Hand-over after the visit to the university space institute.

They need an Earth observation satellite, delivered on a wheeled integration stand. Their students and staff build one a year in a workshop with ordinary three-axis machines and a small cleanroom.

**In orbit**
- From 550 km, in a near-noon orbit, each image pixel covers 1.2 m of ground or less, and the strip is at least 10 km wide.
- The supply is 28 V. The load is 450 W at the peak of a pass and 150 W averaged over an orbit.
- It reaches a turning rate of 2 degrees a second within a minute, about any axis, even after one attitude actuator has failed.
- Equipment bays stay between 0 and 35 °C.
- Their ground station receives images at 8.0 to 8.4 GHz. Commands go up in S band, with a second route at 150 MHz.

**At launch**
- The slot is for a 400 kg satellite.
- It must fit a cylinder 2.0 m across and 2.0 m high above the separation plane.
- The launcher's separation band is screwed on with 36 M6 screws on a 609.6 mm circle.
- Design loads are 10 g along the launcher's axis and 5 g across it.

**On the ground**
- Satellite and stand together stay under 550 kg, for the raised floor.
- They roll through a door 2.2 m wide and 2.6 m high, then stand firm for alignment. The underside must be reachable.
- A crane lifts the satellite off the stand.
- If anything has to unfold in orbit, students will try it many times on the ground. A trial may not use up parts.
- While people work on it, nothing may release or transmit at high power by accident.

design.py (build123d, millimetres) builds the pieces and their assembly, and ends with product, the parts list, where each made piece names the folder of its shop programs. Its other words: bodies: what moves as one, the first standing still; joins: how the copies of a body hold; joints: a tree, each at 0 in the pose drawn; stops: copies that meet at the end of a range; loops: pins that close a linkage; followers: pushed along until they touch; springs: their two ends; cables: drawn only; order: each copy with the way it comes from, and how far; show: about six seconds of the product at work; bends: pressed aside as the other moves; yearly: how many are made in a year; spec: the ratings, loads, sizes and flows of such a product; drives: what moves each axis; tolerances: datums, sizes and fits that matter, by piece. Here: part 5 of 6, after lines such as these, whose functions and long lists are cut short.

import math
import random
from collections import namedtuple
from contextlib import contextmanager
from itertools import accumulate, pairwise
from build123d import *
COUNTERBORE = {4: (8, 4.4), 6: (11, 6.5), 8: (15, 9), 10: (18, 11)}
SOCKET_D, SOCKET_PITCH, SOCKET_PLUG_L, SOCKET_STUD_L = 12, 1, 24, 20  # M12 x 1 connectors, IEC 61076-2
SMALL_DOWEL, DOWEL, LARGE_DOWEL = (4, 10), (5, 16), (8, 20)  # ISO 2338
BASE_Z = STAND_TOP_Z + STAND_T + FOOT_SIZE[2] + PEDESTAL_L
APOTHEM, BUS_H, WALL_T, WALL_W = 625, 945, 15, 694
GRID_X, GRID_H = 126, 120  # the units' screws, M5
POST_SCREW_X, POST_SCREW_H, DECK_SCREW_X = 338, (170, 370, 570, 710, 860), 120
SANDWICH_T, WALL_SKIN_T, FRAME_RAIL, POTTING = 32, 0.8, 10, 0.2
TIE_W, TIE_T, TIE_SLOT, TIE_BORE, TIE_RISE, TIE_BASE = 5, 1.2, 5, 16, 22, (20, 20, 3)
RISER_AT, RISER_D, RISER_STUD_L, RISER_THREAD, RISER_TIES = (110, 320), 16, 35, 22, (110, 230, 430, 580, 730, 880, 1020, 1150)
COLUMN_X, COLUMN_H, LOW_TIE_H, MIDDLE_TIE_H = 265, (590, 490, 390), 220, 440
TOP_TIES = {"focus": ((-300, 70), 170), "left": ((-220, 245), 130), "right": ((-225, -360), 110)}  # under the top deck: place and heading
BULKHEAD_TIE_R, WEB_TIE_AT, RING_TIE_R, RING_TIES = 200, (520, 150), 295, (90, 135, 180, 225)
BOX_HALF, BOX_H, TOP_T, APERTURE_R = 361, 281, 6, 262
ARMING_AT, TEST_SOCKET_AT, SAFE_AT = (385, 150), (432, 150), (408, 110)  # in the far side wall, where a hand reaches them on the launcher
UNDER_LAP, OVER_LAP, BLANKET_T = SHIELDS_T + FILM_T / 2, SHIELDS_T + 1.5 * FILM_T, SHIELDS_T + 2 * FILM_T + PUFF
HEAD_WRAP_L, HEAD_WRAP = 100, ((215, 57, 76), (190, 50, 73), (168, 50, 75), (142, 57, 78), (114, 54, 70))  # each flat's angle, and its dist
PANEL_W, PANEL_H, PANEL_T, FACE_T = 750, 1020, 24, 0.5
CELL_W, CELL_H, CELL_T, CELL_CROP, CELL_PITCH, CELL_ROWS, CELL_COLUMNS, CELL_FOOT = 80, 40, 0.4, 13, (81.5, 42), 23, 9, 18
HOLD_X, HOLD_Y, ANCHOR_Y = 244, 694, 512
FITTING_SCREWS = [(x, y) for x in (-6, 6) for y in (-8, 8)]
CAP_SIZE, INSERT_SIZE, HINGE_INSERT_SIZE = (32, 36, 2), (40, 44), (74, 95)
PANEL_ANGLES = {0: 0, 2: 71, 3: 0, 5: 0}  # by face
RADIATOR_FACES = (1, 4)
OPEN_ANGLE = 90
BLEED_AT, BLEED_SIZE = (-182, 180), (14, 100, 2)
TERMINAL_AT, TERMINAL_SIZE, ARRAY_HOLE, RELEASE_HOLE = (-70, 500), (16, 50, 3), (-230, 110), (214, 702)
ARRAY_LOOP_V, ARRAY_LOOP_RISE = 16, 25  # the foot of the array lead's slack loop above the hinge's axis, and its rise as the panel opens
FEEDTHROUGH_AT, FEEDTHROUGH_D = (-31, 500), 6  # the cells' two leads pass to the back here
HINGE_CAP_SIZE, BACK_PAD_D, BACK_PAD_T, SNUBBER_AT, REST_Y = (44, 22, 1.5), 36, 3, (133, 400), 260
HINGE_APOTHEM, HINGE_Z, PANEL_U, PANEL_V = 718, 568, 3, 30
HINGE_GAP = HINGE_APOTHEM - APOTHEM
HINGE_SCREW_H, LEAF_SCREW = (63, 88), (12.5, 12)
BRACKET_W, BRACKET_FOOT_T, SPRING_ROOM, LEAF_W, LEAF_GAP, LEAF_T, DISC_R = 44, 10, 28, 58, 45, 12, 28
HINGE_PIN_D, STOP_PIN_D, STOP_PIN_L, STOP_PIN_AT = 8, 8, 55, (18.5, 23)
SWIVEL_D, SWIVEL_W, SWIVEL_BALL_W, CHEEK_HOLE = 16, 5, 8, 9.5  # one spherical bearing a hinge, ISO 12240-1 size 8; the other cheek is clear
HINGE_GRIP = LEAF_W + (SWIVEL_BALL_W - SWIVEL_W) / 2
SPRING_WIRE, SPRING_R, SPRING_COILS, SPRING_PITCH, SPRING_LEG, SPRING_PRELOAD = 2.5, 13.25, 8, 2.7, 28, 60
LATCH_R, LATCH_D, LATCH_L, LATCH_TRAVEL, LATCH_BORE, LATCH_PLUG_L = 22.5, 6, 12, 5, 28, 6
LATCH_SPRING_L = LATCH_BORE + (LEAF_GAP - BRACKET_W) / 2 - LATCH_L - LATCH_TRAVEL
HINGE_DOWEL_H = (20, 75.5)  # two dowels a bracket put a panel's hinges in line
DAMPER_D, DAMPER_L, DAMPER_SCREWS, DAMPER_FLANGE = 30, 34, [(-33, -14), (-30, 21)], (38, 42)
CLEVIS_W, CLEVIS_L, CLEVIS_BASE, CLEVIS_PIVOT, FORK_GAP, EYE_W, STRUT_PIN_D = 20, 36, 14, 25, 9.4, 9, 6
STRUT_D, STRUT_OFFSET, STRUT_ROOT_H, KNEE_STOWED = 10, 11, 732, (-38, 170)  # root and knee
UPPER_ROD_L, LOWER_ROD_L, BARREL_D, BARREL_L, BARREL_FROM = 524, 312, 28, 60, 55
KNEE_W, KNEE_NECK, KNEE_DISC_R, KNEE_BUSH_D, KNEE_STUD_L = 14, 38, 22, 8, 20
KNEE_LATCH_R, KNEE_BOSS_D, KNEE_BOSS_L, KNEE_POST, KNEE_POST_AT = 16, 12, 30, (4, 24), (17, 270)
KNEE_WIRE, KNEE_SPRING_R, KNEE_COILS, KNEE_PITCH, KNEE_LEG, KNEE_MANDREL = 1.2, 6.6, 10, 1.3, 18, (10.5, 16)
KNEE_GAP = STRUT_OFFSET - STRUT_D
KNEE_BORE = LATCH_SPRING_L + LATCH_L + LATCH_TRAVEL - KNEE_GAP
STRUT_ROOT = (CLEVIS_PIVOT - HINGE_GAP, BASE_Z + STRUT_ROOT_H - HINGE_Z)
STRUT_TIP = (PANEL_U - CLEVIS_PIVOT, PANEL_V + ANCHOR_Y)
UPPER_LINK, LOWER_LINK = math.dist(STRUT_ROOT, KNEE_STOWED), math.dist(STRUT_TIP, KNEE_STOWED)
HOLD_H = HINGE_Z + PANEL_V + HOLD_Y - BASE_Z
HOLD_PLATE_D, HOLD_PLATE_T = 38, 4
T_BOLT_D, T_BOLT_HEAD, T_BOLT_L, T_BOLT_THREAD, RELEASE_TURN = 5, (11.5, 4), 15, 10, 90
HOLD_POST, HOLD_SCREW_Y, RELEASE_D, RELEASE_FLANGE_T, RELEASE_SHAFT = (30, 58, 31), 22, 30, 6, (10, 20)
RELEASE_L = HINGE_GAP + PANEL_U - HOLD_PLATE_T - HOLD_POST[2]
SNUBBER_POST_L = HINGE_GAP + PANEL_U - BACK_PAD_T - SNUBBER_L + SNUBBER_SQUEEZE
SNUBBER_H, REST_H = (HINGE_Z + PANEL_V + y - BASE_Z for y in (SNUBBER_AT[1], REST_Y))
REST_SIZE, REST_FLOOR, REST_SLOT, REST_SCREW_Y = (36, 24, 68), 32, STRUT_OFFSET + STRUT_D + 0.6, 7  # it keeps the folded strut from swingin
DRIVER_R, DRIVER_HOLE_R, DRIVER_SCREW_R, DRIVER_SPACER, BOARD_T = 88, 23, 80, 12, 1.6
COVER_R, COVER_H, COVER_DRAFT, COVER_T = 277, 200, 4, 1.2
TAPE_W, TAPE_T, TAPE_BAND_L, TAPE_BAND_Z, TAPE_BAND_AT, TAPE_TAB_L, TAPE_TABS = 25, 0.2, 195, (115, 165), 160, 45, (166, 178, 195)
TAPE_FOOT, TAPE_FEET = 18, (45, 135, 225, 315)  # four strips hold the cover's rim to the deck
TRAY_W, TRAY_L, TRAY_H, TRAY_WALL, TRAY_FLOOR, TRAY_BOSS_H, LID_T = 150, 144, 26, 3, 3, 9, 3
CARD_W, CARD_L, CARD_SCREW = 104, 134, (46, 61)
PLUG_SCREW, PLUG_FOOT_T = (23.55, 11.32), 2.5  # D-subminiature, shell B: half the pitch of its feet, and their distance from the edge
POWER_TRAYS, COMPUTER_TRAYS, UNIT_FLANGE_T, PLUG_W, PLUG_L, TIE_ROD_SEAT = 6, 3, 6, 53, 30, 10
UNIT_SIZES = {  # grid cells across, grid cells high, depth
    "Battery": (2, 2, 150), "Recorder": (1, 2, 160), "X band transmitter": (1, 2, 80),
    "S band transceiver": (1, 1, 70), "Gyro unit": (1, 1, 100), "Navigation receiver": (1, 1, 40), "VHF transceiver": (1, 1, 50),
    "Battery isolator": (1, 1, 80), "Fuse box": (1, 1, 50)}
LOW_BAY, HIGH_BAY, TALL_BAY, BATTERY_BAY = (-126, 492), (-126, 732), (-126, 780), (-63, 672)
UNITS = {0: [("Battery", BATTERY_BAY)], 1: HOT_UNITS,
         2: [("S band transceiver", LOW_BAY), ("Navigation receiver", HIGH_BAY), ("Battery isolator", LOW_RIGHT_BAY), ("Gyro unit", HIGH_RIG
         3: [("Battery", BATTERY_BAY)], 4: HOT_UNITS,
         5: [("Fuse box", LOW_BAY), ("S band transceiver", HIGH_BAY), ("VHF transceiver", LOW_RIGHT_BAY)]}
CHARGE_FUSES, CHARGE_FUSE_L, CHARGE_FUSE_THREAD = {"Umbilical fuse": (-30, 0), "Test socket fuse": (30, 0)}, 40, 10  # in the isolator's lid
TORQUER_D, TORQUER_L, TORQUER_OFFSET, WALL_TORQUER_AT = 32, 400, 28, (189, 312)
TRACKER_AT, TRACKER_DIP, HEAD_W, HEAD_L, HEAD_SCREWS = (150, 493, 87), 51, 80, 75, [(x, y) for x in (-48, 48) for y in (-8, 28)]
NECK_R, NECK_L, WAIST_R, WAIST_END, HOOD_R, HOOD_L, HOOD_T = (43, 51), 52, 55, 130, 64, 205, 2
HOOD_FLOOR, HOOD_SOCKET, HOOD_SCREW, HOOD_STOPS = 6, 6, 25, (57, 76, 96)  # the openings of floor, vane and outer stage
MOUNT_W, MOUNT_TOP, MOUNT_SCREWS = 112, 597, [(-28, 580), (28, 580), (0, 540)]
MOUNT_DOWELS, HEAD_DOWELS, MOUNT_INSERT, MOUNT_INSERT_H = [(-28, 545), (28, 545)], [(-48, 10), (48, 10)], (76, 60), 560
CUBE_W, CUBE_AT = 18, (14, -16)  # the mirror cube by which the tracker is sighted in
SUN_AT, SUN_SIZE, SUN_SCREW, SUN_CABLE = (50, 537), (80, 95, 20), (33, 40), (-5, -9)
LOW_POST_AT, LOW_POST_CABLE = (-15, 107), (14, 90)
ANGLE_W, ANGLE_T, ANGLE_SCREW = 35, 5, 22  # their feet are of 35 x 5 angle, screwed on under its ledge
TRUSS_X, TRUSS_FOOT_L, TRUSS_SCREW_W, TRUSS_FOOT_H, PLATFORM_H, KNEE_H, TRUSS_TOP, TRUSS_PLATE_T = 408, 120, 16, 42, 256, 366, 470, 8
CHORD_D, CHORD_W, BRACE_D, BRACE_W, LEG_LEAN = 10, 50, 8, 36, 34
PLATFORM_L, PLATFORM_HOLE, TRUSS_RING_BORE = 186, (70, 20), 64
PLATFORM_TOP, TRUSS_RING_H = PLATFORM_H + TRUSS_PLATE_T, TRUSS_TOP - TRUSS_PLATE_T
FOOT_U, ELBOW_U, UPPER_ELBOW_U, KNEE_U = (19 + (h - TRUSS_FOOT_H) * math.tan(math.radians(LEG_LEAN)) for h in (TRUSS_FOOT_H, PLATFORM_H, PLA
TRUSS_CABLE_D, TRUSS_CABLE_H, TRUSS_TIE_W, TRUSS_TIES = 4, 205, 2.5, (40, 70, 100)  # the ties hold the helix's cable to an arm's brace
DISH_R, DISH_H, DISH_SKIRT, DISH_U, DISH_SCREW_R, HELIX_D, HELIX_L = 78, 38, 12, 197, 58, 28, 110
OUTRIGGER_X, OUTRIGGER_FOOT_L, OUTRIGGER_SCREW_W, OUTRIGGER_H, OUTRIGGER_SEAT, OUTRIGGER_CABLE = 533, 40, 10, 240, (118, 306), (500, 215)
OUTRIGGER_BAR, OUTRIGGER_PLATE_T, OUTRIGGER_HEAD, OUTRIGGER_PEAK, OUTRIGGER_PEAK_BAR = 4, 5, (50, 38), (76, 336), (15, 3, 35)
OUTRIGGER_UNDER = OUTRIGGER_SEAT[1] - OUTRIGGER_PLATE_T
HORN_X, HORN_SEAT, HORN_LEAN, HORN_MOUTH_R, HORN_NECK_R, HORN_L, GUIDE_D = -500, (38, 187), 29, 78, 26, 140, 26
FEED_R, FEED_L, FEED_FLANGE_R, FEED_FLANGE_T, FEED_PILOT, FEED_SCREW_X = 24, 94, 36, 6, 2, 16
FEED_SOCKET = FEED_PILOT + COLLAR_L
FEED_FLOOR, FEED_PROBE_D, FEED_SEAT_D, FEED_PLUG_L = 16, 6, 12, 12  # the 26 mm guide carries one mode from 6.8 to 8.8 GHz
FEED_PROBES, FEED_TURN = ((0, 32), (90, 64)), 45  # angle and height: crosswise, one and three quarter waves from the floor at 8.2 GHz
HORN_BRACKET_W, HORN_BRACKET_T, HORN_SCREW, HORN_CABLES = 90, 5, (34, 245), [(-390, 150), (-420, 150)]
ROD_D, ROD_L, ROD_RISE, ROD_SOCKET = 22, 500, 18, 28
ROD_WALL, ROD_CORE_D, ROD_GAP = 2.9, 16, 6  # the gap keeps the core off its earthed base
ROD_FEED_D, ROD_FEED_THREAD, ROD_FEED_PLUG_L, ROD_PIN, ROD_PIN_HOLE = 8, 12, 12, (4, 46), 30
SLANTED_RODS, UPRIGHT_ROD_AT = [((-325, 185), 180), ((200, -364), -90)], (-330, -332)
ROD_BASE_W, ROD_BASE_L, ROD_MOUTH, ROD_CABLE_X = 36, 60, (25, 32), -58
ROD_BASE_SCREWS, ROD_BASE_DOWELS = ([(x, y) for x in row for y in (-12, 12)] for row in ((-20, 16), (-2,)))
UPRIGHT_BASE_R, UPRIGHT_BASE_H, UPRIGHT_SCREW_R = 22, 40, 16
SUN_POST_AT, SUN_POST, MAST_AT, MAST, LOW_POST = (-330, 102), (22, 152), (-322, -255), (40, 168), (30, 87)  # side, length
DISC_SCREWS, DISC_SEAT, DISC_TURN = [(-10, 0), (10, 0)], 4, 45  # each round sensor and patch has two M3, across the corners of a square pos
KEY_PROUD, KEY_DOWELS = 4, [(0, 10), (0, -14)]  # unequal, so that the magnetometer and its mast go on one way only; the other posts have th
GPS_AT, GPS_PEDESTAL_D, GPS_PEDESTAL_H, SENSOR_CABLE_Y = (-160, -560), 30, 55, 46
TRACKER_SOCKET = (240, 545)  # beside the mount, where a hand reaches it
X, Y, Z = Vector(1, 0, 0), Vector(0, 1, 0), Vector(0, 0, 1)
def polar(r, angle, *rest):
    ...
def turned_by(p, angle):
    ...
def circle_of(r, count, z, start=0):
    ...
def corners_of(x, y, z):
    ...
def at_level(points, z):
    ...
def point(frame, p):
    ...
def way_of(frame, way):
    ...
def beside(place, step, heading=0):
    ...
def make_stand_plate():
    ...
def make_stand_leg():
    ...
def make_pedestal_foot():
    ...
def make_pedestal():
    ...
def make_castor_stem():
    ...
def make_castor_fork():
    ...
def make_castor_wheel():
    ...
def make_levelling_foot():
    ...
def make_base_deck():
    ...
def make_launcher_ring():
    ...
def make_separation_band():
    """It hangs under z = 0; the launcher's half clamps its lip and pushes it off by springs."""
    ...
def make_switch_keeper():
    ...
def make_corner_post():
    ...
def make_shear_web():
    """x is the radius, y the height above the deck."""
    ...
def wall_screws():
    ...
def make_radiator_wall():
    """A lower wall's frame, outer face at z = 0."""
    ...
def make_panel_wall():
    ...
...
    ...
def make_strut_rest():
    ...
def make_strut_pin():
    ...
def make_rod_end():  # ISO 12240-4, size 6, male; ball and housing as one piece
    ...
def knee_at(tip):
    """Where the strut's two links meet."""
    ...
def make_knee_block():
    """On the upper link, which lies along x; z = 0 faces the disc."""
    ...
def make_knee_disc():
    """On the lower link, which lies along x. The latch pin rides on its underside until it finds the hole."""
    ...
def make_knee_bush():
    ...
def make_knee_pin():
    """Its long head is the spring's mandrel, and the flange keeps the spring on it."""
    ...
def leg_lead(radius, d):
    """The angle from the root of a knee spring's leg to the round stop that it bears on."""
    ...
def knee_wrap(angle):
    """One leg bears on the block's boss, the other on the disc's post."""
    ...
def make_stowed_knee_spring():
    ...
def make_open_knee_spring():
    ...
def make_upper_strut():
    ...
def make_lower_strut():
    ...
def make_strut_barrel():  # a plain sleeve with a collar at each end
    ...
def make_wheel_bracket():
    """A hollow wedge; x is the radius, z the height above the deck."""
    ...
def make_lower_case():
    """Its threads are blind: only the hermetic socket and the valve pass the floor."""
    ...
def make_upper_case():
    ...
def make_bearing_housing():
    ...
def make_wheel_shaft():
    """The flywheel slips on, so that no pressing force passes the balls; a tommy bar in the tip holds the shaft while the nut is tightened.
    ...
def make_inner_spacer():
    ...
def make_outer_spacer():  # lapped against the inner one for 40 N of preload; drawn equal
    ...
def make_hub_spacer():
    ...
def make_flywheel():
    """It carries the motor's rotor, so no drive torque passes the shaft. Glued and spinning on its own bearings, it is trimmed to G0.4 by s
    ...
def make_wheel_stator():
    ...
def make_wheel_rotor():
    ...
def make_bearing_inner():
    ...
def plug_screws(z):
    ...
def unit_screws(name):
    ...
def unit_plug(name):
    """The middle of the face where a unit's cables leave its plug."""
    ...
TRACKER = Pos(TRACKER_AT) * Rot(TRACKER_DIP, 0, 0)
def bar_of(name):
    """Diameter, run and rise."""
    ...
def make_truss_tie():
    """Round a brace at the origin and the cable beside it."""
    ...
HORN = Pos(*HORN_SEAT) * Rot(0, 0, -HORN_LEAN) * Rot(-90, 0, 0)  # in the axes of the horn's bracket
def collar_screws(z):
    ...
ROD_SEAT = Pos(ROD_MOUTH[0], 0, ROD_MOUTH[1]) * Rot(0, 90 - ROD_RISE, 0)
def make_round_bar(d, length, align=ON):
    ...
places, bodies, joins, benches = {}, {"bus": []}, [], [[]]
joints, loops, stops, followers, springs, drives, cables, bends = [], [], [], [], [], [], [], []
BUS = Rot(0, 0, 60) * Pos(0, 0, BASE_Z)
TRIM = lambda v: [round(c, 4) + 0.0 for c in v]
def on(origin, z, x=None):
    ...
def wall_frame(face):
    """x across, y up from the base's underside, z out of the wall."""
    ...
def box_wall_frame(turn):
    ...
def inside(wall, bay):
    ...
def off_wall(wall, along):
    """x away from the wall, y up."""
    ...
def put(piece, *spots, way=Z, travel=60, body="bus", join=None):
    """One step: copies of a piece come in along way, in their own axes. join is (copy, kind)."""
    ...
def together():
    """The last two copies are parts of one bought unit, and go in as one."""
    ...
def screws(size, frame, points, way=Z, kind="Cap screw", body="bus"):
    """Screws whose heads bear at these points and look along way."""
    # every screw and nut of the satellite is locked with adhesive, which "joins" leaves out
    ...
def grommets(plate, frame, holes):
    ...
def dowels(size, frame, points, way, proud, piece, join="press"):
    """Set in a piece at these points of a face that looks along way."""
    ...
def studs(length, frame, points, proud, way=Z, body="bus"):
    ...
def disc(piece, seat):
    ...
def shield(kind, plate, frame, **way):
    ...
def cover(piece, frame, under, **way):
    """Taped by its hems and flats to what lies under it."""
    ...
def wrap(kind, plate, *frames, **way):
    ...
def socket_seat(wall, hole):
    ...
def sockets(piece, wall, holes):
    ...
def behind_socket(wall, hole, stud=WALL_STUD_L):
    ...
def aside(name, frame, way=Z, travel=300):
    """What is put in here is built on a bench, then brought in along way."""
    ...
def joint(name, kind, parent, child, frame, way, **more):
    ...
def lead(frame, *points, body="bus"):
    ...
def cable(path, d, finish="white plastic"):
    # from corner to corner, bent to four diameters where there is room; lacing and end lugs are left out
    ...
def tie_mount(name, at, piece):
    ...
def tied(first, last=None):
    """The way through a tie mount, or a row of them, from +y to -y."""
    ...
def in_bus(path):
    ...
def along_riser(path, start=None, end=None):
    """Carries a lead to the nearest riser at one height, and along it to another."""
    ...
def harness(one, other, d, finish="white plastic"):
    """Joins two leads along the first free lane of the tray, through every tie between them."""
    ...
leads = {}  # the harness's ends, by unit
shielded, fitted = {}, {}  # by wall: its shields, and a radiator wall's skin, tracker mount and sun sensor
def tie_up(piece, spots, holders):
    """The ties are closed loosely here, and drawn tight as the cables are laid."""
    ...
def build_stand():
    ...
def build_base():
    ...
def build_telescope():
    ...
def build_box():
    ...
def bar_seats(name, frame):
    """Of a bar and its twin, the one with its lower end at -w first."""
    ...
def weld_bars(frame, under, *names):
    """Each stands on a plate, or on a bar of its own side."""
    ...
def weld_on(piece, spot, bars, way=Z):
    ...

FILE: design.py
def build_truss(wall):
    truss = off_wall(wall, TRUSS_X)
    level = lambda u, h: truss * on((u, h, 0), Y, X)
    with aside("truss", wall, travel=60):
        legs = weld_bars(truss, put("Truss foot", truss * Pos(0, TRUSS_FOOT_H, 0)), "Truss leg", "Truss leg brace")
        platform = weld_on("Truss platform", level(ANGLE_T, PLATFORM_H), legs)
        weld_on("Truss foot", truss * Pos(0, PLATFORM_H, 0), [platform], -X)
        tops = weld_bars(truss, platform, "Truss stay", "Truss stay brace", "Truss middle post", "Truss middle brace")
        arms, braces = (weld_bars(truss, platform, name) for name in ("Truss arm", "Truss arm brace"))
        tops += weld_bars(truss, arms, "Truss front post") + weld_bars(truss, braces, "Truss front brace")
        joins.append([*braces, "weld"])
        weld_on("Truss ring", level(DISH_U, TRUSS_RING_H), tops)
    screws("M5x12", wall, at_level(side_wall_screws()[0], ANGLE_T))
    dish = level(DISH_U, TRUSS_TOP)
    put("Antenna dish", dish)
    screws("M4x35", dish, circle_of(DISH_SCREW_R, 4, DISH_H - DISH_SKIRT))
    put("Helix antenna", dish * Pos(0, 0, DISH_H - DISH_SKIRT))
    brace, beside_bar = next(bar_seats("Truss arm brace", truss)) * Pos(0, 0, -math.hypot(*bar_of("Truss arm brace")[1:]) / 2) * Rot(0, 0, 90), (BRACE_D + TRUSS_CABLE_D) / 2
    tie_up("Truss tie", [brace * Pos(0, 0, at) for at in TRUSS_TIES], braces[:1] * len(TRUSS_TIES))
    leads["helix"] = lead(truss, (DISH_U, TRUSS_RING_H, 0), (DISH_U, 425, 0), (KNEE_U + 4, KNEE_H + 22, -26)) + lead(brace, *[(beside_bar, 0, at) for at in (TRUSS_TIES[-1] + 14, TRUSS_TIES[0] - 14)]) + lead(
        truss, (PLATFORM_L + 22, PLATFORM_H - 6, -42), (PLATFORM_L - 10, 190, -10), (PLATFORM_HOLE[0] + 40, TRUSS_CABLE_H, 0), (-WALL_T - 25, TRUSS_CABLE_H, 0))


def build_outrigger(wall):
    outrigger, (u, top) = off_wall(wall, OUTRIGGER_X), OUTRIGGER_SEAT
    with aside("outrigger", wall, travel=60):
        foot = put("Outrigger foot", outrigger * Pos(0, OUTRIGGER_H, 0))
        stays, legs = (weld_bars(outrigger, foot, f"Outrigger {kind}", f"Outrigger {kind} brace") for kind in ("stay", "leg"))
        head = weld_on("Outrigger head", outrigger * on((u, OUTRIGGER_UNDER, 0), Y, X), legs)
        weld_on("Outrigger peak", outrigger * Pos(*OUTRIGGER_PEAK, 0), stays + weld_bars(outrigger, head, "Outrigger hanger"), Y)
    screws("M5x12", wall, at_level(side_wall_screws()[1], ANGLE_T))
    disc("Patch antenna", outrigger * on((u, top, 0), Y, X))
    over, low = OUTRIGGER_X - OUTRIGGER_CABLE[0], OUTRIGGER_CABLE[1]
    leads["patch"] = lead(outrigger, (u, top + 2, 19), (u, top + 2, over), (36, low, over), (-WALL_T - 25, low, over))

def build_antennas(wall):
    build_truss(wall)
    build_outrigger(wall)
    bracket = off_wall(wall, HORN_X)
    guide = bracket * HORN * Rot(0, 0, FEED_TURN)
    probes = [guide * on(polar(FEED_R - 1, angle, z), polar(-1, angle, 0)) for angle, z in FEED_PROBES]
    with aside("horn", wall, travel=60):
        put("Horn feed", guide)
        with aside("horn and collar", guide, travel=20):
            horn = put("Horn", guide * Pos(0, 0, FEED_L - FEED_PILOT))
            put("Horn collar", guide * Pos(0, 0, FEED_L), way=-Z, travel=FEED_SOCKET + 5, join=(horn, "glue"))
        screws("M3x10", guide, collar_screws(FEED_L - FEED_FLANGE_T), -Z)
        put("Feed probe", *probes, way=-Z, travel=FEED_R)
        put("Horn bracket", bracket, way=way_of(HORN, -Z))
        screws("M4x12", bracket * HORN, [(0, s * FEED_SCREW_X, -HORN_BRACKET_T) for s in (-1, 1)], -Z)
    screws("M5x12", wall, [(HORN_X + s * HORN_SCREW[0], HORN_SCREW[1], HORN_BRACKET_T) for s in (-1, 1)])
    for i, (probe, hole) in enumerate(zip(probes, HORN_CABLES)):
        leads[f"horn {i + 1}"] = lead(probe, (0, 0, -FEED_PLUG_L), (0, 0, -FEED_PLUG_L - 18)) + lead(wall, (*hole, 48 - 12 * i), (*hole, -WALL_T - 36))


def build_top():
    deck = BUS * Pos(0, 0, BUS_H + BOX_H + TOP_T)
    seats = [deck * Pos(at) * Rot(0, 0, heading) for at, heading in SLANTED_RODS]
    feeds = [seat * ROD_SEAT * Pos(0, 0, -ROD_BASE_L) for seat in seats] + [deck * Pos(UPRIGHT_ROD_AT)]
    with aside("top deck", BUS, travel=300):
        plate = put("Top deck", deck * Pos(0, 0, -TOP_T))
        grommets(plate, deck, [hole for hole in top_cable_holes() if hole != UPRIGHT_ROD_AT])
        for name, (at, heading) in TOP_TIES.items():
            tie_mount(name, deck * Pos(*at, -TOP_T) * Rot(0, 0, heading) * Rot(0, 180, 0), plate)
        bases = []
        for i, (piece, seat, feed) in enumerate(zip(("Slanted rod base", "Slanted rod base", "Upright rod base"), (*seats, feeds[2]), feeds), 1):
            with aside(f"rod base {i}", deck, travel=60):
                bases.append(put(piece, seat))
                put("Rod feed", feed, way=-Z, travel=ROD_PIN[1] + 4)
                if seat in seats:
                    dowels(SMALL_DOWEL, seat, at_level(ROD_BASE_DOWELS, 0), -Z, KEY_PROUD, bases[-1])
        screws("M5x16", deck, at_level(on_rod_bases(ROD_BASE_SCREWS), -TOP_T), -Z)
        screws("M4x16", deck * Pos(*UPRIGHT_ROD_AT, -TOP_T), upright_screws(), -Z)
        for piece, at, keys in (("Sun post", SUN_POST_AT, 1), ("Magnetometer mast", MAST_AT, 2), ("Antenna pedestal", GPS_AT, 1)):
            with aside(piece.lower(), deck, travel=20):
                post = put(piece, deck * Pos(at))
                dowels(SMALL_DOWEL, deck * Pos(at), key_dowels(keys, 0), -Z, KEY_PROUD, post)
                if at == MAST_AT:
                    dowels(SMALL_DOWEL, deck * Pos(at), key_dowels(keys, MAST[1]), Z, KEY_PROUD, post)
        screws("M6x16", deck, at_level([SUN_POST_AT, MAST_AT, GPS_AT], -TOP_T), -Z)
    screws("M5x16", deck, at_level(top_deck_screws(), 0), kind="Countersunk screw")
    shielded["top"] = shield("Top", plate, deck * Pos(0, -APOTHEM, 0), travel=200)
    cover("Top blanket", deck * Pos(0, -APOTHEM, 0), [shielded["side", turn] for turn in (-90, 90)], travel=280)
    holes, under = top_cable_holes(), -TOP_T - TIE_RISE
    sensors = (("Coarse sun sensor", SUN_POST_AT, SUN_POST[1], 14), ("Magnetometer", MAST_AT, MAST[1], 29), ("Navigation antenna", GPS_AT, GPS_PEDESTAL_H, 34))
    for (piece, at, high, r), hole in zip(sensors, holes[3:]):
        disc(piece, deck * Pos(*at, high) * Rot(0, 0, DISC_TURN))
        leads[piece] = lead(deck, (*beside(at, (0, r)), high + 2), (*hole, high + 2), (*hole, under))
    rods = [seat * ROD_SEAT * Pos(0, 0, -ROD_SOCKET) for seat in seats] + [deck * Pos(*UPRIGHT_ROD_AT, UPRIGHT_BASE_H - ROD_SOCKET)]
    for i, (rod, base, feed, hole) in enumerate(zip(rods, bases, feeds, holes)):
        with aside(f"rod antenna {i + 1}", rod, travel=40):
            sleeve = put("Rod sleeve", rod, join=(base, "glue"))
            put("Rod core", rod * Pos(0, 0, ROD_GAP), travel=ROD_L + 5, join=(sleeve, "glue"))
        leads[f"rod {i + 1}"] = lead(feed, (0, 0, -ROD_FEED_PLUG_L)) + (lead(deck, (*hole, 5)) if i < 2 else []) + lead(deck, (*hole, under))
    for name in ("focus", "hub heater"):
        leads[name] += tied("focus")
    lid, middle = put("Aperture cover", deck), polar(1, math.degrees(TAPE_W / COVER_R) / 2, 0)
    for tape in put("Cover tape", *[deck * Rot(0, 0, a) for a in TAPE_FEET], travel=TAPE_TAB_L, join=(lid, "glue")):
        joins.append([tape, plate, "glue"])
    put("Cover band", deck * Rot(0, 0, TAPE_BAND_AT), way=polar(1, math.degrees(TAPE_BAND_L / COVER_R) / 2, 0), travel=20, join=(lid, "glue"))
    put("Cover tab", *[deck * Rot(0, 0, a) for a in TAPE_TABS], way=middle, travel=10, join=(lid, "glue"))


def build_stack(name, at, count, board, rod, link):
    """A cable of diameter link joins each tray's plug to the next one's."""
    corners = corners_of(GRID_X / 2, GRID_H / 2, 0)
    put(f"Tie rod M5x{rod}", *[at * Pos(x, y, rod - TIE_ROD_SEAT) for x, y, _ in corners], travel=12)
    for i in range(count):
        tray = at * Pos(0, 0, i * TRAY_H)
        with aside(f"{name} tray {i + 1}", tray, travel=rod):
            put("Tray", tray)
            with aside(f"{name} board {i + 1}", tray, travel=30):
                plate = put(board, tray * Pos(0, 0, TRAY_BOSS_H))
                put("Tray connector", tray * Pos(0, -CARD_L / 2, TRAY_BOSS_H + BOARD_T), join=(plate, "solder"))
            screws("M3x8", tray, corners_of(*CARD_SCREW, TRAY_BOSS_H + BOARD_T))
            screws("M3x12", tray, plug_screws(TRAY_BOSS_H + BOARD_T + PLUG_FOOT_T))
    put("Tray lid", at * Pos(0, 0, count * TRAY_H), travel=20)
    put("Nut M5", *[at * Pos(x, y, count * TRAY_H + LID_T) for x, y, _ in corners], travel=12)
    levels = [i * TRAY_H + TRAY_BOSS_H + BOARD_T + 6 for i in range(count)]
    leads[name] = [iter([lead(at, (x, -CARD_L / 2 - PLUG_L, z)) for x in (-21, 21, -9, 9, -15, 15, -3, 3)]) for z in levels]
    for i, (low, high) in enumerate(zip(levels, levels[1:])):
        x, out, y = PLUG_W / 2, PLUG_W / 2 + TRAY_H, -TRAY_L / 2 - 4 - 6 * (i % 2)
        cable(lead(at, (x, y, low), (out, y, low), (out, y, high), (x, y, high)), link)


def build_sandwich(kind, wall):
    """Bonded in a press; gives the two skins."""
    core_z, (block, at, *_) = WALL_SKIN_T - SANDWICH_T, block_in(kind)
    frame = put(f"{kind} wall", wall)
    outer = put(f"{kind} wall skin", wall * Pos(0, 0, -WALL_SKIN_T), join=(frame, "glue"))
    core = put(f"{kind} wall core", wall * Pos(0, 0, core_z), way=-Z, join=(outer, "glue"))
    block = put(block, wall * Pos(*at, core_z), way=-Z, join=(outer, "glue"))
    inner = put(f"{kind} wall skin", wall * Pos(0, 0, -SANDWICH_T), way=-Z, join=(core, "glue"))
    joins.extend([inner, other, "glue"] for other in (frame, block))
    for piece, spots in potted_in(kind).items():
        names = put(piece, *[wall * Pos(*p, -SANDWICH_T) for p in spots], travel=SANDWICH_T + 2, join=(core, "glue"))
        for sleeve, hole in zip(names, spots) if piece == "Cable sleeve" else ():
            grommets(sleeve, wall, [hole])
    return outer, inner


def down_the_wall(face, x, h):
    """From a height, through the column of tie mounts on the side of x."""
    side = math.copysign(COLUMN_X, x)
    return tied((face, side, next(t for t in COLUMN_H if t < h - 30)), (face, side, COLUMN_H[-1]))


def unit_leads(face, piece, bay):
    """The cables of a unit's plug, one by one."""
    (x, y, z), at = unit_plug(piece), inside(wall_frame(face), bay)
    for i, pin in enumerate((-30, 30, -13, 13, -21, 21, -4, 4)):
        path = lead(at, (pin, y, z))
        if bay == BATTERY_BAY:
            path += lead(at, (pin, y - 30, z)) + tied((face, bay[0], MIDDLE_TIE_H))
        elif bay[1] >= HIGH_BAY[1]:
            path += lead(at, (pin, y - 18 - 2 * i, z)) + down_the_wall(face, bay[0], bay[1] + y - 18)
        yield path


def build_wall(face):
    wall, kind = wall_frame(face), "Radiator" if face in RADIATOR_FACES else "Panel"
    tracker, behind = wall * TRACKER, -SANDWICH_T
    sun_cable, columns = beside(SUN_AT, SUN_CABLE), [(s * COLUMN_X, h) for s in (-1, 1) for h in COLUMN_H]
    # A wall's units are plugged in while it stands open beside the bus; the service loops in their cables are left out
    with aside(f"wall {face}", wall, travel=250):
        outer, inner = build_sandwich(kind, wall)
        sockets("Wall socket", wall, potted_in(kind)["Socket insert"])
        if kind == "Radiator":
            mounts = [(sun_cable[0], MIDDLE_TIE_H), (LOW_POST_CABLE[0], LOW_TIE_H)]
            with aside(f"tracker mount {face}", wall, travel=20):
                mount = put("Tracker mount", wall * Pos(TRACKER_AT[0], 0, 0))
                dowels(DOWEL, wall, at_level(on_mount(MOUNT_DOWELS), 0), -Z, DOWEL[1] / 2, mount)
                dowels(DOWEL, tracker, at_level(HEAD_DOWELS, -HEAD_L), Z, UNIT_FLANGE_T - 1, mount)
            screws("M5x40", wall, at_level(on_mount(MOUNT_SCREWS), behind), -Z)
            fitted[face] = outer, mount, put("Fine sun sensor", wall * Pos(SUN_AT))
            screws("M4x30", wall, at_level(sun_screws(), SUN_SIZE[2]))
            low = wall * on((*LOW_POST_AT, LOW_POST[0] / 2), -Y, X)
            put("Low post", low, way=Y)
            screws("M4x40", wall, at_level(low_post_screws(), behind), -Z)
            disc("Coarse sun sensor", low * Pos(0, 0, LOW_POST[1]) * Rot(0, 0, DISC_TURN))
        else:
            mounts = [(-COLUMN_X, LOW_TIE_H)] + [(bay[0], MIDDLE_TIE_H) for _, bay in UNITS[face] if bay == BATTERY_BAY]
            put("Strut clevis", wall * Pos(STRUT_OFFSET, STRUT_ROOT_H, 0))
            screws("M4x35", wall, at_level(strut_root_screws(), behind + WALL_SKIN_T + COUNTERBORE[4][1]), -Z)
            put("Snubber post", *[wall * Pos(at) for at in snubber_screws()])
            screws("M6x40", wall, at_level(snubber_screws(), behind), -Z)
        for x, h in columns + mounts:
            tie_mount((face, x, h), inside(wall, (x, h)), inner)
        for piece, bay in UNITS[face]:
            at = inside(wall, bay)
            name = put(piece, at)
            screws("M5x16", at, unit_screws(piece))
            leads[name] = unit_leads(face, piece, bay)
            for fuse, spot in CHARGE_FUSES.items() if piece == "Battery isolator" else ():
                seat = at * Pos(*spot, UNIT_SIZES[piece][2])
                put(fuse, seat, travel=CHARGE_FUSE_THREAD + 2)
                leads[fuse] = lead(seat, (0, 0, CHARGE_FUSE_L), (0, 0, CHARGE_FUSE_L + 20))
        if face == 1:
            build_stack("computer", inside(wall, LOW_BAY), COMPUTER_TRAYS, "Computer board", 100, 4)
        if face == 4:
            build_stack("power unit", inside(wall, LOW_BAY), POWER_TRAYS, "Power board", 180, 4)
            rod = inside(wall, WALL_TORQUER_AT) * Rot(0, 0, 180)
            put("Torque rod", rod)
            screws("M5x16", rod, [(0, s * GRID_H, UNIT_FLANGE_T) for s in (-1, 1)])
            leads["torque rod z"] = lead(rod, (TORQUER_OFFSET, -90, 22 + TORQUER_D / 2), (TORQUER_OFFSET, -90, 70))
    screws("M6x20", wall, at_level(wall_screws(), -COUNTERBORE[6][1]))
    shielded[face] = shield(kind, outer, wall, travel=100)
    if kind == "Panel":
        return
    leads[f"tracker {face}"] = behind_socket(wall, TRACKER_SOCKET) + down_the_wall(face, *TRACKER_SOCKET)
    leads[f"fine sun sensor {face}"] = lead(wall, (*sun_cable, 0), (*sun_cable, behind - TIE_RISE)) + tied((face, *mounts[0]))
    tip, (x, h) = LOW_POST_AT[1] - LOW_POST[1] - 4, LOW_POST_CABLE
    leads[f"low sun sensor {face}"] = lead(wall, (LOW_POST_AT[0] + 14, tip, 15), (x, tip, 15), (x, h, 15), (x, h, behind - TIE_RISE)) + tied((face, *mounts[1]))[::-1]


def build_tracker(face, mount):
    wall = wall_frame(face)
    tracker = wall * TRACKER
    head = put("Tracker head", tracker)
    screws("M5x16", tracker, at_level(HEAD_SCREWS, UNIT_FLANGE_T - HEAD_L))
    cover("Mount blanket", wall * Pos(TRACKER_AT[0], 0, 0), [mount], way=Y, travel=100)
    cover("Head blanket", tracker, [head], travel=HEAD_WRAP_L + 40)
    put("Alignment cube", tracker * on((-HEAD_W / 2, *CUBE_AT), -X, Y), travel=40, join=(head, "glue"))
    with aside(f"hood root {face}", tracker, travel=40):
        root = put("Hood root", tracker)
        cover("Neck blanket", tracker, [root], way=-Z)
        cover("Waist blanket", tracker, [root], travel=WAIST_END)
    screws("M4x12", tracker, corners_of(HOOD_SCREW, HOOD_SCREW, HOOD_FLOOR))
    put("Hood vane", tracker * Pos(0, 0, NECK_L + HOOD_T), travel=WAIST_END, join=(root, "glue"))
    with aside(f"hood {face}", tracker, travel=40):
        cover("Hood blanket", tracker, [put("Tracker hood", tracker, join=(root, "glue"))], travel=HOOD_L)
    cable(lead(tracker, (HEAD_W / 2, 0, -30), (MOUNT_W / 2 + 22, 0, -30)) + lead(wall, (*beside(TRACKER_SOCKET, (8, -10)), 100), (*beside(TRACKER_SOCKET, (0, 12)), 75),
                                                                              (*TRACKER_SOCKET, SOCKET_PLUG_L + 20), (*TRACKER_SOCKET, SOCKET_PLUG_L)), 2.5)  # slack enough to draw the plug


def build_covers():
    """Those with hems round the corners go on first, and the others lap over them."""
    hems = {}
    for face in RADIATOR_FACES:
        hems[face] = [cover("Left panel blanket", wall_frame(face + 1), [shielded[face], shielded[(face + 2) % 6]], travel=150)]
    for face in RADIATOR_FACES:
        hems[face].append(cover("Right panel blanket", wall_frame(face - 1), [shielded[face]], travel=150))
    for face in RADIATOR_FACES:
        wall, (skin_of_wall, mount, sun) = wall_frame(face), fitted[face]
        end = cover("End blanket", wall * Pos(0, BUS_H, 0), [shielded[face], shielded["top"]], travel=120)
        cover("Radiator blanket", wall, [end, *hems[face]], travel=100)
        cover("Apron blanket", wall, hems[face], travel=100)
        put("Radiator", wall, travel=100, join=(skin_of_wall, "glue"))
        put("Sensor cap", wall * Pos(*SUN_AT, SUN_SIZE[2]), travel=15, join=(sun, "press"))
        build_tracker(face, mount)
    for turn in (-90, 90):
        wrap("Shoulder", "Shoulder deck-1", BUS * Rot(0, 0, turn) * Pos(0, BOX_HALF + BLANKET_T, BUS_H), way=Y, travel=400)


def pin_and_clip(pin, clip, at, grip, body):
    put(pin, at, way=-Z, travel=grip + 6, body=body)
    put(clip, at * Pos(0, 0, grip + 0.45), way=-X, travel=8, body=body)


def build_strut(face, axis, angle):
    tip = turned_by(STRUT_TIP, -angle)
    knee, upper, lower, latch = knee_at(tip), f"upper strut {face}", f"lower strut {face}", f"knee latch {face}"
    block, disc = (axis * on((*knee, z), Z, Vector(end) - Vector(knee)) for end, z in ((STRUT_ROOT, -STRUT_D / 2 - KNEE_GAP), (tip, 0)))

    def link(piece, frame, length, reach, body):
        """From the knee's neck along x."""
        studs(KNEE_STUD_L, frame, [(KNEE_NECK, 0, 0)], KNEE_STUD_L / 2, X, body)
        rod, eye = put(piece, frame * on((KNEE_NECK + length / 2, 0, 0), X), travel=KNEE_STUD_L, body=body), frame * on((reach, 0, 0), Z, -X)
        if body == lower:
            put("Strut barrel", eye * on((BARREL_FROM, 0, 0), X), way=-Z, travel=BARREL_FROM + BARREL_L, body=body, join=(rod, "glue"))
        with aside(f"{body} end", eye, -X, 20):
            put("Rod end", eye, body=body)
            put("Thin nut M6", eye * on((reach - KNEE_NECK - length, 0, 0), -X, Y), way=-Z, travel=20, body=body)

    seat, back = block * Pos(KNEE_LATCH_R, 0, -KNEE_BORE), -STRUT_D
    coil = block * Pos(0, 0, back - KNEE_MANDREL[1] / 2) * Rot(0, 0, leg_lead(KNEE_LATCH_R, KNEE_BOSS_D) - 180)
    with aside(f"strut {face}", axis, polar(1, 90 - angle / 2, 0) if angle else X, 80):  # built and tried on the bench
        put("Knee block", block, body=upper)
        link("Upper strut", block * Pos(0, 0, back / 2), UPPER_ROD_L, UPPER_LINK, upper)
        pusher = put("Latch spring", seat, travel=KNEE_BORE + 2, body=upper)
        pin = put("Latch pin", seat * Pos(0, 0, LATCH_SPRING_L), travel=KNEE_BORE, body=latch)
        with aside(f"lower link {face}", disc, travel=40):
            plate = put("Knee disc", disc, body=lower)
            put("Knee bush", disc * Pos(0, 0, back / 2), way=-Z, travel=STRUT_D + 2, body=lower, join=(plate, "press"))
            put("Dowel 4x24", disc * Pos(polar(*KNEE_POST_AT, STRUT_D / 2 - 1 - KNEE_POST[1])), way=-Z, travel=STRUT_D + 2, body=lower, join=(plate, "press"))
            link("Lower strut", disc, LOWER_ROD_L, LOWER_LINK, lower)
        spring = put("Open knee spring" if angle else "Stowed knee spring", coil, way=-Z, travel=30, body=upper)
        put("Knee pin", block * Pos(0, 0, back), way=-Z, travel=STRUT_OFFSET + STRUT_D + KNEE_MANDREL[1] + 6, body=upper)
        put("Clip 4", block * Pos(0, 0, STRUT_OFFSET + 0.25), way=-X, travel=8, body=upper)
    pin_and_clip("Strut pin", "Clip 4", axis * on((*STRUT_ROOT, -STRUT_OFFSET - CLEVIS_W / 2 - 0.2), Z, -Y), CLEVIS_W, "bus")
    joint(f"strut root {face}", "hinge", "bus", upper, axis * Pos(*STRUT_ROOT, -STRUT_OFFSET), -Z)
    joint(f"strut knee {face}", "hinge", upper, lower, axis * Pos(*knee, 0), -Z)
    loops.append({"between": [lower, f"panel {face}"], "at": TRIM(point(axis, (*tip, 0))), "axis": TRIM(way_of(axis, -Z))})
    joint(latch, "slide", upper, latch, seat * Pos(0, 0, LATCH_SPRING_L), Z, range=[0, LATCH_TRAVEL])
    followers.append({"joint": latch, "between": [pin, plate], "toward": 1})
    turns, half = knee_wrap(angle), KNEE_PITCH * knee_wrap(angle) / 720
    springs.append({"copy": spring, "from": [upper, point(coil, (-KNEE_SPRING_R, KNEE_LEG, -half))], "to": [lower, point(coil * Rot(0, 0, turns), (-KNEE_SPRING_R, -KNEE_LEG, half))]})
    springs.append({"copy": pusher, "from": [upper, point(seat, (0, 0, 0))], "to": [latch, point(seat, (0, 0, LATCH_SPRING_L))]})

def build_panel(face, angle):
    name, wall = f"panel {face}", wall_frame(face)
    axis = Rot(0, 0, 60 * face) * on((0, -HINGE_APOTHEM, HINGE_Z), -X, -Y)
    swung = Rot(0, 0, -angle)
    panel = axis * swung * on((PANEL_U, PANEL_V, 0), X, -Z)
    hinges = {s: axis * Pos(0, 0, -s * POST_SCREW_X) for s in (-1, 1)}
    sides, parts = {-1: "left", 1: "right"}, {}
    for s, hinge in hinges.items():
        latch, release, foot = f"latch {face} {sides[s]}", f"release {face} {sides[s]}", wall * Pos(s * HOLD_X, HOLD_H, HOLD_POST[2])
        put("Hold down post", foot * Pos(0, 0, -HOLD_POST[2]))
        parts["case", s] = put("Release case", foot)
        parts["shaft", s] = put("Release shaft", foot * Pos(0, 0, RELEASE_L - 1), body=release)
        together()
        screws("M5x50", foot, [(0, t * HOLD_SCREW_Y, RELEASE_FLANGE_T) for t in (-1, 1)])
        seat, leaf = hinge * Pos(-LATCH_R, 0, BRACKET_W / 2 - LATCH_BORE), hinge * swung
        with aside(f"hinge {face} {sides[s]}", hinge, X, 60):  # built and tried on the bench
            parts["bracket", s] = put("Hinge bracket", hinge)
            dowels(DOWEL, wall, [(s * POST_SCREW_X, h, 0) for h in HINGE_DOWEL_H], -Z, DOWEL[1] / 2, parts["bracket", s])
            with aside(f"spring {face} {sides[s]}", hinge, Vector(1, 1, 0).normalized() if not angle else Y, 60):
                spring = put("Open hinge spring" if angle else "Stowed hinge spring", hinge)
                put("Spring mandrel", hinge * Pos(0, 0, 0.2 - SPRING_ROOM / 2), travel=30)
            # While the set screw is flush, the latch pin lies slack in its bore; with the leaf on and open, it is screwed home through the leaf's latch hole
            put("Set screw M8x6", seat * on((0, 0, -LATCH_PLUG_L), -Z), travel=BRACKET_W - LATCH_BORE + 2, join=(parts["bracket", s], "glue"))
            coil = put("Latch spring", seat, travel=LATCH_BORE + 2)
            parts["latch", s] = put("Latch pin", seat * Pos(0, 0, LATCH_SPRING_L), travel=LATCH_BORE, body=latch)
            with aside(f"leaf {face} {sides[s]}", leaf, Y if angle else X, 80):
                parts["leaf", s] = put("Hinge leaf", leaf, body=name)
                put("Hinge bearing", leaf * Pos(0, 0, (SWIVEL_W - LEAF_W) / 2), way=-Z, travel=10, body=name, join=(parts["leaf", s], "press"))
                parts["stop", s] = put("Stop pin", leaf * Pos(*STOP_PIN_AT, -STOP_PIN_L / 2), travel=60, body=name, join=(parts["leaf", s], "press"))
            pin_and_clip("Hinge pin", "Clip 6", hinge * on((0, 0, LEAF_W / 2 + 0.2), -Z, Y), HINGE_GRIP, "bus")
            if s < 0:
                put("Damper case", hinge, way=-Z, travel=20)
                put("Damper crank", leaf, body=name)
                together()
                screws("M4x30", hinge, at_level(DAMPER_SCREWS, -DAMPER_FLANGE[1]), -Z)
        screws("M6x35", wall, [(s * POST_SCREW_X, h, BRACKET_FOOT_T) for h in HINGE_SCREW_H])
        followers.append({"joint": latch, "between": [parts["latch", s], parts["leaf", s]], "toward": 1})
        half = SPRING_PITCH * spring_wrap(angle) / 720
        springs.append({"copy": spring, "from": ["bus", point(hinge, (-SPRING_R, SPRING_LEG, -half))], "to": [name, point(hinge * swung, (SPRING_R, SPRING_LEG, half))]})
        springs.append({"copy": coil, "from": ["bus", point(seat, (0, 0, 0))], "to": [latch, point(seat, (0, 0, LATCH_SPRING_L))]})
        joint(latch, "slide", "bus", latch, seat * Pos(0, 0, LATCH_SPRING_L), Z, range=[0, LATCH_TRAVEL])
    snubbers = put("Snubber", *[wall * Pos(*at, SNUBBER_POST_L) for at in snubber_screws()], travel=12)
    put("Strut rest", wall * Pos(STRUT_OFFSET / 2, REST_H, 0))
    screws("M4x40", wall, at_level(rest_screws(), REST_FLOOR))
    if not angle:
        build_strut(face, axis, angle)
    with aside(name, panel, Y if angle else Z, 150):
        back = put("Back skin", panel, body=name)
        core = put("Honeycomb core", panel * Pos(0, 0, FACE_T), body=name, join=(back, "glue"))
        inserts = put("Hold down insert", *[panel * Pos(*p, FACE_T) for p in FITTINGS[:2]], body=name, join=(back, "glue"))
        inserts += [put("Panel insert", panel * Pos(*FITTINGS[2], FACE_T), body=name, join=(back, "glue"))]
        inserts += put("Hinge insert", *[panel * Pos(s * POST_SCREW_X, 0, FACE_T) for s in hinges], body=name, join=(back, "glue"))
        front = put("Front skin", panel * Pos(0, 0, PANEL_T - FACE_T), body=name, join=(core, "glue"))
        joins.extend([insert, front, "glue"] for insert in inserts)
        put("Cell array", panel * Pos(0, 0, PANEL_T), body=name, join=(front, "glue"))
        put("Array terminal", panel * Pos(TERMINAL_AT) * Rot(0, 180, 0), body=name, join=(back, "glue"))
        put("Bleed strip", panel * Pos(BLEED_AT) * Rot(0, 180, 0), body=name, join=(back, "glue"))
        put("Feedthrough", panel * Pos(FEEDTHROUGH_AT), travel=PANEL_T + 2, body=name, join=(core, "glue"))
        spots = [(-SNUBBER_AT[0], SNUBBER_AT[1]), SNUBBER_AT, (0, REST_Y)]
        pads = put("Back pad", *[panel * Pos(p) * Rot(0, 180, 0) for p in spots], body=name, join=(back, "glue"))
        plates = put("Hold down plate", *[panel * Pos(*p, -HOLD_PLATE_T) for p in FITTINGS[:2]], way=-Z, body=name, join=(back, "glue"))
        put("Fitting cap", panel * Pos(*FITTINGS[2], PANEL_T), body=name)
        put("Strut clevis", panel * Pos(FITTINGS[2]) * Rot(0, 180, 0), body=name)
        screws("M4x35", panel * Pos(FITTINGS[2]), at_level(FITTING_SCREWS, PANEL_T + CAP_SIZE[2]), kind="Button screw", body=name)
    put("Hinge cap", *[panel * Pos(s * POST_SCREW_X, LEAF_SCREW[1], PANEL_T) for s in hinges], body=name)
    screws("M5x35", panel, at_level(LEAF_SCREWS, PANEL_T + HINGE_CAP_SIZE[2]), kind="Button screw", body=name)
    bends.extend([snubber, pad] for snubber, pad in zip(snubbers, pads))
    if angle:
        build_strut(face, axis, angle)
    pin_and_clip("Strut pin", "Clip 4", axis * swung * on((*STRUT_TIP, CLEVIS_W / 2 + 0.2), -Z, Y), CLEVIS_W, name)
    turned, freed = RELEASE_TURN * bool(angle), {}
    for s in hinges:
        release, seat = f"release {face} {sides[s]}", wall * Pos(s * HOLD_X, HOLD_H, HINGE_GAP + PANEL_U)
        # screwed in through the panel until the snubbers are squeezed, and locked; opening tightens the thread
        put("T-bolt", seat * Rot(0, 0, turned), travel=PANEL_T + T_BOLT_L + 2, body=release, join=(parts["shaft", s], "glue"))
        joint(release, "hinge", "bus", release, seat, Z, range=[-turned, RELEASE_TURN - turned])
        drives.append({"joint": release, "by": [parts["case", s], parts["shaft", s]], "rated": 1, "peak": 1, "speed": 300, "brake": True})
        freed[release] = RELEASE_TURN - turned
        socket = (s * RELEASE_HOLE[0], RELEASE_HOLE[1])
        cable(lead(wall, (s * (HOLD_X + 1 - RELEASE_D / 2), HOLD_H, 70), (*socket, 70), (*socket, SOCKET_PLUG_L)), 3)
        leads[release] = behind_socket(wall, socket) + lead(wall, (s * COLUMN_X, socket[1] - 40, -SANDWICH_T - TIE_RISE)) + down_the_wall(face, *socket)
    put("Fitting cap", *[panel * Pos(*p, PANEL_T) for p in FITTINGS[:2]], body=name)
    screws("M4x30", panel, [(x + u, y + v, PANEL_T + CAP_SIZE[2]) for x, y in FITTINGS[:2] for u, v in FITTING_SCREWS], kind="Button screw", body=name)
    # The springs are sized for orbit; on the ground a person holds the panel that is open
    joint(name, "hinge", "bus", name, axis, -Z, range=[-angle, OPEN_ANGLE - angle], **({"posed": True} if angle else {"after": freed}))
    stops.append({"joint": name, "at": OPEN_ANGLE - angle, "between": [parts["stop", 1], parts["bracket", 1]]})
    stops.append({"joint": name, "at": -angle, "between": [plates[1], parts["case", 1]]})
    (x, y), (hole_x, hole_h) = TERMINAL_AT, ARRAY_HOLE
    hole_v, loop_v = BASE_Z + hole_h - HINGE_Z, ARRAY_LOOP_V + ARRAY_LOOP_RISE * angle / OPEN_ANGLE
    cable(lead(panel, (BLEED_AT[0], BLEED_AT[1] - BLEED_SIZE[1] / 2, -1), (BLEED_AT[0], 92, -4), body=name), 1.6, "red plastic")
    cable(lead(panel, (x, y - 18, -TERMINAL_SIZE[2] - 1), (x, y - 70, -4), (-25, 350, -4), (-100, 305, -4), (-115, 140, -4), (-150, 100, -4), (hole_x, 80, -4), body=name) + lead(
        axis, (-12, loop_v, -hole_x), (-48, loop_v, -hole_x), (-48, hole_v, -hole_x), (SOCKET_PLUG_L - HINGE_GAP, hole_v, -hole_x)), 4, "red plastic")
    leads[name] = behind_socket(wall, ARRAY_HOLE) + tied((face, -COLUMN_X, LOW_TIE_H))[::-1]
    (bush_x, bush_y), cells, over = FEEDTHROUGH_AT, CELL_W / 2 - CELL_PITCH[0], PANEL_T + 1.2
    for side, finish in ((-1, "black plastic"), (1, "red plastic")):  # from the two bus bars of the cells to the terminal
        cable(lead(panel, (cells, bush_y + 10 * side, over), (bush_x, bush_y + 0.9 * side, over + 5), (bush_x, bush_y + 0.9 * side, -8), (x + 4, y + 8 * side, -TERMINAL_SIZE[2]), body=name), 1.6, finish)


def build_harness():
    power, computers = leads["power unit"], leads["computer"]
    end = lambda name: leads[name] if isinstance(leads[name], list) else next(leads[name])
    named = lambda *kinds: [name for kind in kinds for name in leads if name.startswith(kind)]
    for name in ("Arming socket", "Safe socket"):
        leads[name] = along_riser(leads[name])
    for name in ("Battery-1", "Battery-2", "Fuse box-1"):
        harness(end(name), end("Battery isolator-1"), 7)
    for tray in power:
        harness(end("Fuse box-1"), next(tray), 5, "red plastic")
    for name in named("separation switch", "Arming socket"):
        harness(end(name), end("Battery isolator-1"), 3)
    harness(end("umbilical"), end("Umbilical fuse"), 3)
    harness(along_riser(end("Test socket")), end("Test socket fuse"), 3)
    for tray, (i, face) in zip(power, enumerate(PANEL_ANGLES, 1)):
        harness(end(f"panel {face}"), next(tray), 4, "red plastic")
        for name, d in ((f"wheel {i}", 5), (f"release {face} left", 3), (f"release {face} right", 3)):
            harness(end(name), next(tray), d)
    for tray, computer, axis in zip(power, computers, "xyz"):
        harness(next(computer), next(tray), 4)
        harness(end(f"torque rod {axis}"), next(tray), 3)
    for tray, names in zip(power[3:], (("S band transceiver-1", "Gyro unit-1", "Navigation receiver-1"),
                                       ("Recorder-1", "S band transceiver-2", "detector", "tube heater", "X band transmitter-1", "Battery isolator-1"),
                                       ("Recorder-2", "VHF transceiver-1", "bulkhead heater", "hub heater", "X band transmitter-2", "Safe socket"))):
        for name in names:
            harness(end(name), next(tray), 2.5 if "heater" in name else 4)
    sensors = [end(name) for name in named("low sun", "Coarse sun", "tracker", "fine sun", "Magnetometer", "focus")] + [along_riser(end("Test socket"))]
    for i, path in enumerate(sensors):
        harness(path, next(computers[i % COMPUTER_TRAYS]), 2.5)
    harness(end("image"), end("Recorder-1"), 5)
    for one, other in (("Recorder-1", "Recorder-2"), ("Recorder-1", "X band transmitter-1"), ("Recorder-2", "X band transmitter-2"), ("X band transmitter-1", "X band transmitter-2")):
        harness(end(one), end(other), 4)
    for antenna, radio in (("helix", "S band transceiver-1"), ("zenith telemetry", "S band transceiver-2"), *[(rod, "VHF transceiver-1") for rod in named("rod")],
                           *[(patch, "Navigation receiver-1") for patch in ("patch", "Navigation antenna", "zenith navigation")]):
        harness(end(antenna), end(radio), 4 if antenna == "helix" else 2.5, "dark grey plastic")
    # Low-loss lines from the horn's probes: round the shoulder deck's ring, and down the riser that faces their transmitter
    ring = lambda *angles: [p for a in angles for p in tied(("ring", a))]
    for i, way in ((1, ring(*RING_TIES[1:])), (2, ring(*RING_TIES[:2])[::-1] + lead(BUS, (RISER_AT[0] / 2, RING_TIE_R, BUS_H + TIE_RISE)))):
        plug, level = end(f"X band transmitter-{i}")[0], COLUMN_H[0]
        under = in_bus([plug])
        cable(along_riser(leads[f"horn {i}"] + way, end=level) + lead(BUS, (under.X, under.Y, level)) + [plug], 5, "dark grey plastic")


build_stand()
build_base()
build_telescope()
build_box()
for face in range(6):
    build_wall(face)
build_covers()
for face, angle in PANEL_ANGLES.items():
    build_panel(face, angle)
build_harness()
put("Arming plug", socket_seat(box_wall_frame(90), ARMING_AT) * Pos(0, 0, -SOCKET_PLUG_L), way=-Z, travel=12)  # last of all; the keepers and the safe plug stay until launch


def copies(piece, shape):
    return [spot * shape for spot in places[piece]]


if __name__ == "__main__":
    assembly = Compound(children=[
        *copies("Stand plate", make_stand_plate()),  # Stand plate
        *copies("Stand leg", make_stand_leg()),  # Stand leg
        *copies("Pedestal foot", make_pedestal_foot()),  # Pedestal foot
        *copies("Pedestal", make_pedestal()),  # Pedestal
        *copies("Castor stem", make_castor_stem()),  # Castor stem
        *copies("Castor fork", make_castor_fork()),  # Castor fork
        *copies("Castor wheel", make_castor_wheel()),  # Castor wheel
        *copies("Levelling foot", make_levelling_foot()),  # Levelling foot
        *copies("Base deck", make_base_deck()),  # Base deck
        *copies("Launcher ring", make_launcher_ring()),  # Launcher ring
        *copies("Separation band", make_separation_band()),  # Separation band
        *copies("Switch keeper", make_switch_keeper()),  # Switch keeper
        *copies("Corner post", make_corner_post()),  # Corner post
        *copies("Shear web", make_shear_web()),  # Shear web
        *copies("Panel wall", make_panel_wall()),  # Panel wall
        *copies("Radiator wall", make_radiator_wall()),  # Radiator wall
        *copies("Panel wall skin", make_wall_skin("Panel")),  # Panel wall skin
        *copies("Radiator wall skin", make_wall_skin("Radiator")),  # Radiator wall skin
        *copies("Panel wall core", make_wall_core("Panel")),  # Panel wall core
        *copies("Radiator wall core", make_wall_core("Radiator")),  # Radiator wall core
        *copies("Wall insert M4", make_potted("Wall insert M4")),  # Wall insert M4
        *copies("Wall insert M5", make_potted("Wall insert M5")),  # Wall insert M5
        *copies("Wall sleeve M4", make_potted("Wall sleeve M4")),  # Wall sleeve M4
        *copies("Wall sleeve M6", make_potted("Wall sleeve M6")),  # Wall sleeve M6
        *copies("Cable sleeve", make_potted("Cable sleeve")),  # Cable sleeve
        *copies("Socket insert", make_potted("Socket insert")),  # Socket insert
        *copies("Root insert", make_root_insert()),  # Root insert
        *copies("Tracker insert", make_tracker_insert()),  # Tracker insert
        *copies("Shoulder deck", make_shoulder_deck()),  # Shoulder deck
        *copies("Box side wall", make_box_side_wall()),  # Box side wall
        *copies("Box end wall", make_box_end_wall()),  # Box end wall
        *copies("Top deck", make_top_deck()),  # Top deck
        *copies("Lifting block", make_lifting_block()),  # Lifting block
        *copies("Lifting eye", make_lifting_eye()),  # Lifting eye
        *copies("Earth clamp", make_earth_clamp()),  # Earth clamp
        *copies("Harness tray", make_harness_tray()),  # Harness tray
        *copies("Short riser", make_short_riser()),  # Short riser
        *copies("Long riser", make_long_riser()),  # Long riser
        *copies("Tray tie", make_tray_tie()),  # Tray tie
        *copies("Riser tie", make_riser_tie()),  # Riser tie
        *copies("Truss tie", make_truss_tie()),  # Truss tie
        *copies("Tie mount", make_tie_mount()),  # Tie mount
        *copies("Radiator blanket", make_radiator_blanket()),  # Radiator blanket
        *copies("Apron blanket", make_apron_blanket()),  # Apron blanket
        *copies("Left panel blanket", make_left_panel_blanket()),  # Left panel blanket
        *copies("Right panel blanket", make_right_panel_blanket()),  # Right panel blanket
        *copies("End blanket", make_end_blanket()),  # End blanket
        *copies("Antenna blanket", make_antenna_blanket()),  # Antenna blanket
        *copies("Side blanket", make_side_blanket()),  # Side blanket
        *copies("Top blanket", make_top_blanket()),  # Top blanket
        *copies("Shoulder blanket", make_shoulder_blanket()),  # Shoulder blanket
        *copies("Base blanket", make_base_blanket()),  # Base blanket
        *copies("Block band", make_block_band()),  # Block band
        *copies("Left block cap", make_left_block_cap()),  # Left block cap
        *copies("Right block cap", make_right_block_cap()),  # Right block cap
        *copies("Mount blanket", make_mount_blanket()),  # Mount blanket
        *copies("Head blanket", make_head_blanket()),  # Head blanket
        *copies("Neck blanket", make_neck_blanket()),  # Neck blanket
        *copies("Waist blanket", make_waist_blanket()),  # Waist blanket
        *copies("Hood blanket", make_hood_blanket()),  # Hood blanket
        *copies("Radiator shields", make_shields("radiator")),  # Radiator shields
        *copies("Panel shields", make_shields("panel")),  # Panel shields
        *copies("End shields", make_shields("end")),  # End shields
        *copies("Antenna shields", make_shields("antenna")),  # Antenna shields
        *copies("Side shields", make_shields("side")),  # Side shields
        *copies("Top shields", make_shields("top")),  # Top shields
        *copies("Shoulder shields", make_shields("shoulder")),  # Shoulder shields
        *copies("Base shields", make_shields("base")),  # Base shields
        *copies("Radiator", make_radiator()),  # Radiator
        *copies("Aperture cover", make_aperture_cover()),  # Aperture cover
        *copies("Cover band", make_cover_band()),  # Cover band
        *copies("Cover tab", make_cover_tab()),  # Cover tab
        *copies("Cover tape", make_cover_tape()),  # Cover tape
        *copies("Back skin", make_panel_skin()),  # Back skin
        *copies("Front skin", make_panel_skin()),  # Front skin
        *copies("Honeycomb core", make_honeycomb_core()),  # Honeycomb core
        *copies("Cell array", make_cell_array()),  # Cell array
        *copies("Panel insert", make_panel_insert()),  # Panel insert
        *copies("Hold down insert", make_hold_down_insert()),  # Hold down insert
        *copies("Hinge insert", make_hinge_insert()),  # Hinge insert
        *copies("Fitting cap", make_fitting_cap()),  # Fitting cap
        *copies("Hinge cap", make_hinge_cap()),  # Hinge cap
        *copies("Back pad", make_back_pad()),  # Back pad
        *copies("Feedthrough", make_feedthrough()),  # Feedthrough
        *copies("Array terminal", make_array_terminal()),  # Array terminal
        *copies("Bleed strip", make_bleed_strip()),  # Bleed strip
        *copies("Hinge bracket", make_hinge_bracket()),  # Hinge bracket
        *copies("Hinge leaf", make_hinge_leaf()),  # Hinge leaf
        *copies("Hinge pin", make_hinge_pin()),  # Hinge pin
        *copies("Hinge bearing", make_hinge_bearing()),  # Hinge bearing
        *copies("Spring mandrel", make_spring_mandrel()),  # Spring mandrel
        *copies("Stowed hinge spring", make_stowed_hinge_spring()),  # Stowed hinge spring
        *copies("Open hinge spring", make_open_hinge_spring()),  # Open hinge spring
        *copies("Stop pin", make_round_bar(STOP_PIN_D, STOP_PIN_L)),  # Stop pin
        *copies("Latch pin", make_latch_pin()),  # Latch pin
        *copies("Latch spring", make_latch_spring()),  # Latch spring
        *copies("Damper case", make_damper_case()),  # Damper case
        *copies("Damper crank", make_damper_crank()),  # Damper crank
        *copies("Strut clevis", make_strut_clevis()),  # Strut clevis
        *copies("Hold down plate", make_hold_down_plate()),  # Hold down plate
        *copies("T-bolt", make_t_bolt()),  # T-bolt
        *copies("Hold down post", make_hold_down_post()),  # Hold down post
        *copies("Release case", make_release_case()),  # Release case
        *copies("Release shaft", make_release_shaft()),  # Release shaft
        *copies("Snubber post", make_snubber_post()),  # Snubber post
        *copies("Snubber", make_snubber()),  # Snubber
        *copies("Strut rest", make_strut_rest()),  # Strut rest
        *copies("Strut pin", make_strut_pin()),  # Strut pin
        *copies("Rod end", make_rod_end()),  # Rod end
        *copies("Knee block", make_knee_block()),  # Knee block
        *copies("Knee disc", make_knee_disc()),  # Knee disc
        *copies("Knee bush", make_knee_bush()),  # Knee bush
        *copies("Knee pin", make_knee_pin()),  # Knee pin
        *copies("Stowed knee spring", make_stowed_knee_spring()),  # Stowed knee spring
        *copies("Open knee spring", make_open_knee_spring()),  # Open knee spring
        *copies("Upper strut", make_upper_strut()),  # Upper strut
        *copies("Lower strut", make_lower_strut()),  # Lower strut
        *copies("Strut barrel", make_strut_barrel()),  # Strut barrel
        *copies("Wheel bracket", make_wheel_bracket()),  # Wheel bracket
        *copies("Wheel lower case", make_lower_case()),  # Wheel lower case
        *copies("Wheel upper case", make_upper_case()),  # Wheel upper case
        *copies("Bearing housing", make_bearing_housing()),  # Bearing housing
        *copies("Wheel shaft", make_wheel_shaft()),  # Wheel shaft
        *copies("Inner spacer", make_inner_spacer()),  # Inner spacer
        *copies("Outer spacer", make_outer_spacer()),  # Outer spacer
        *copies("Hub spacer", make_hub_spacer()),  # Hub spacer
        *copies("Flywheel", make_flywheel()),  # Flywheel
        *copies("Wheel stator", make_wheel_stator()),  # Wheel stator
        *copies("Wheel rotor", make_wheel_rotor()),  # Wheel rotor
        *copies("Wheel bearing inner", make_bearing_inner()),  # Wheel bearing inner
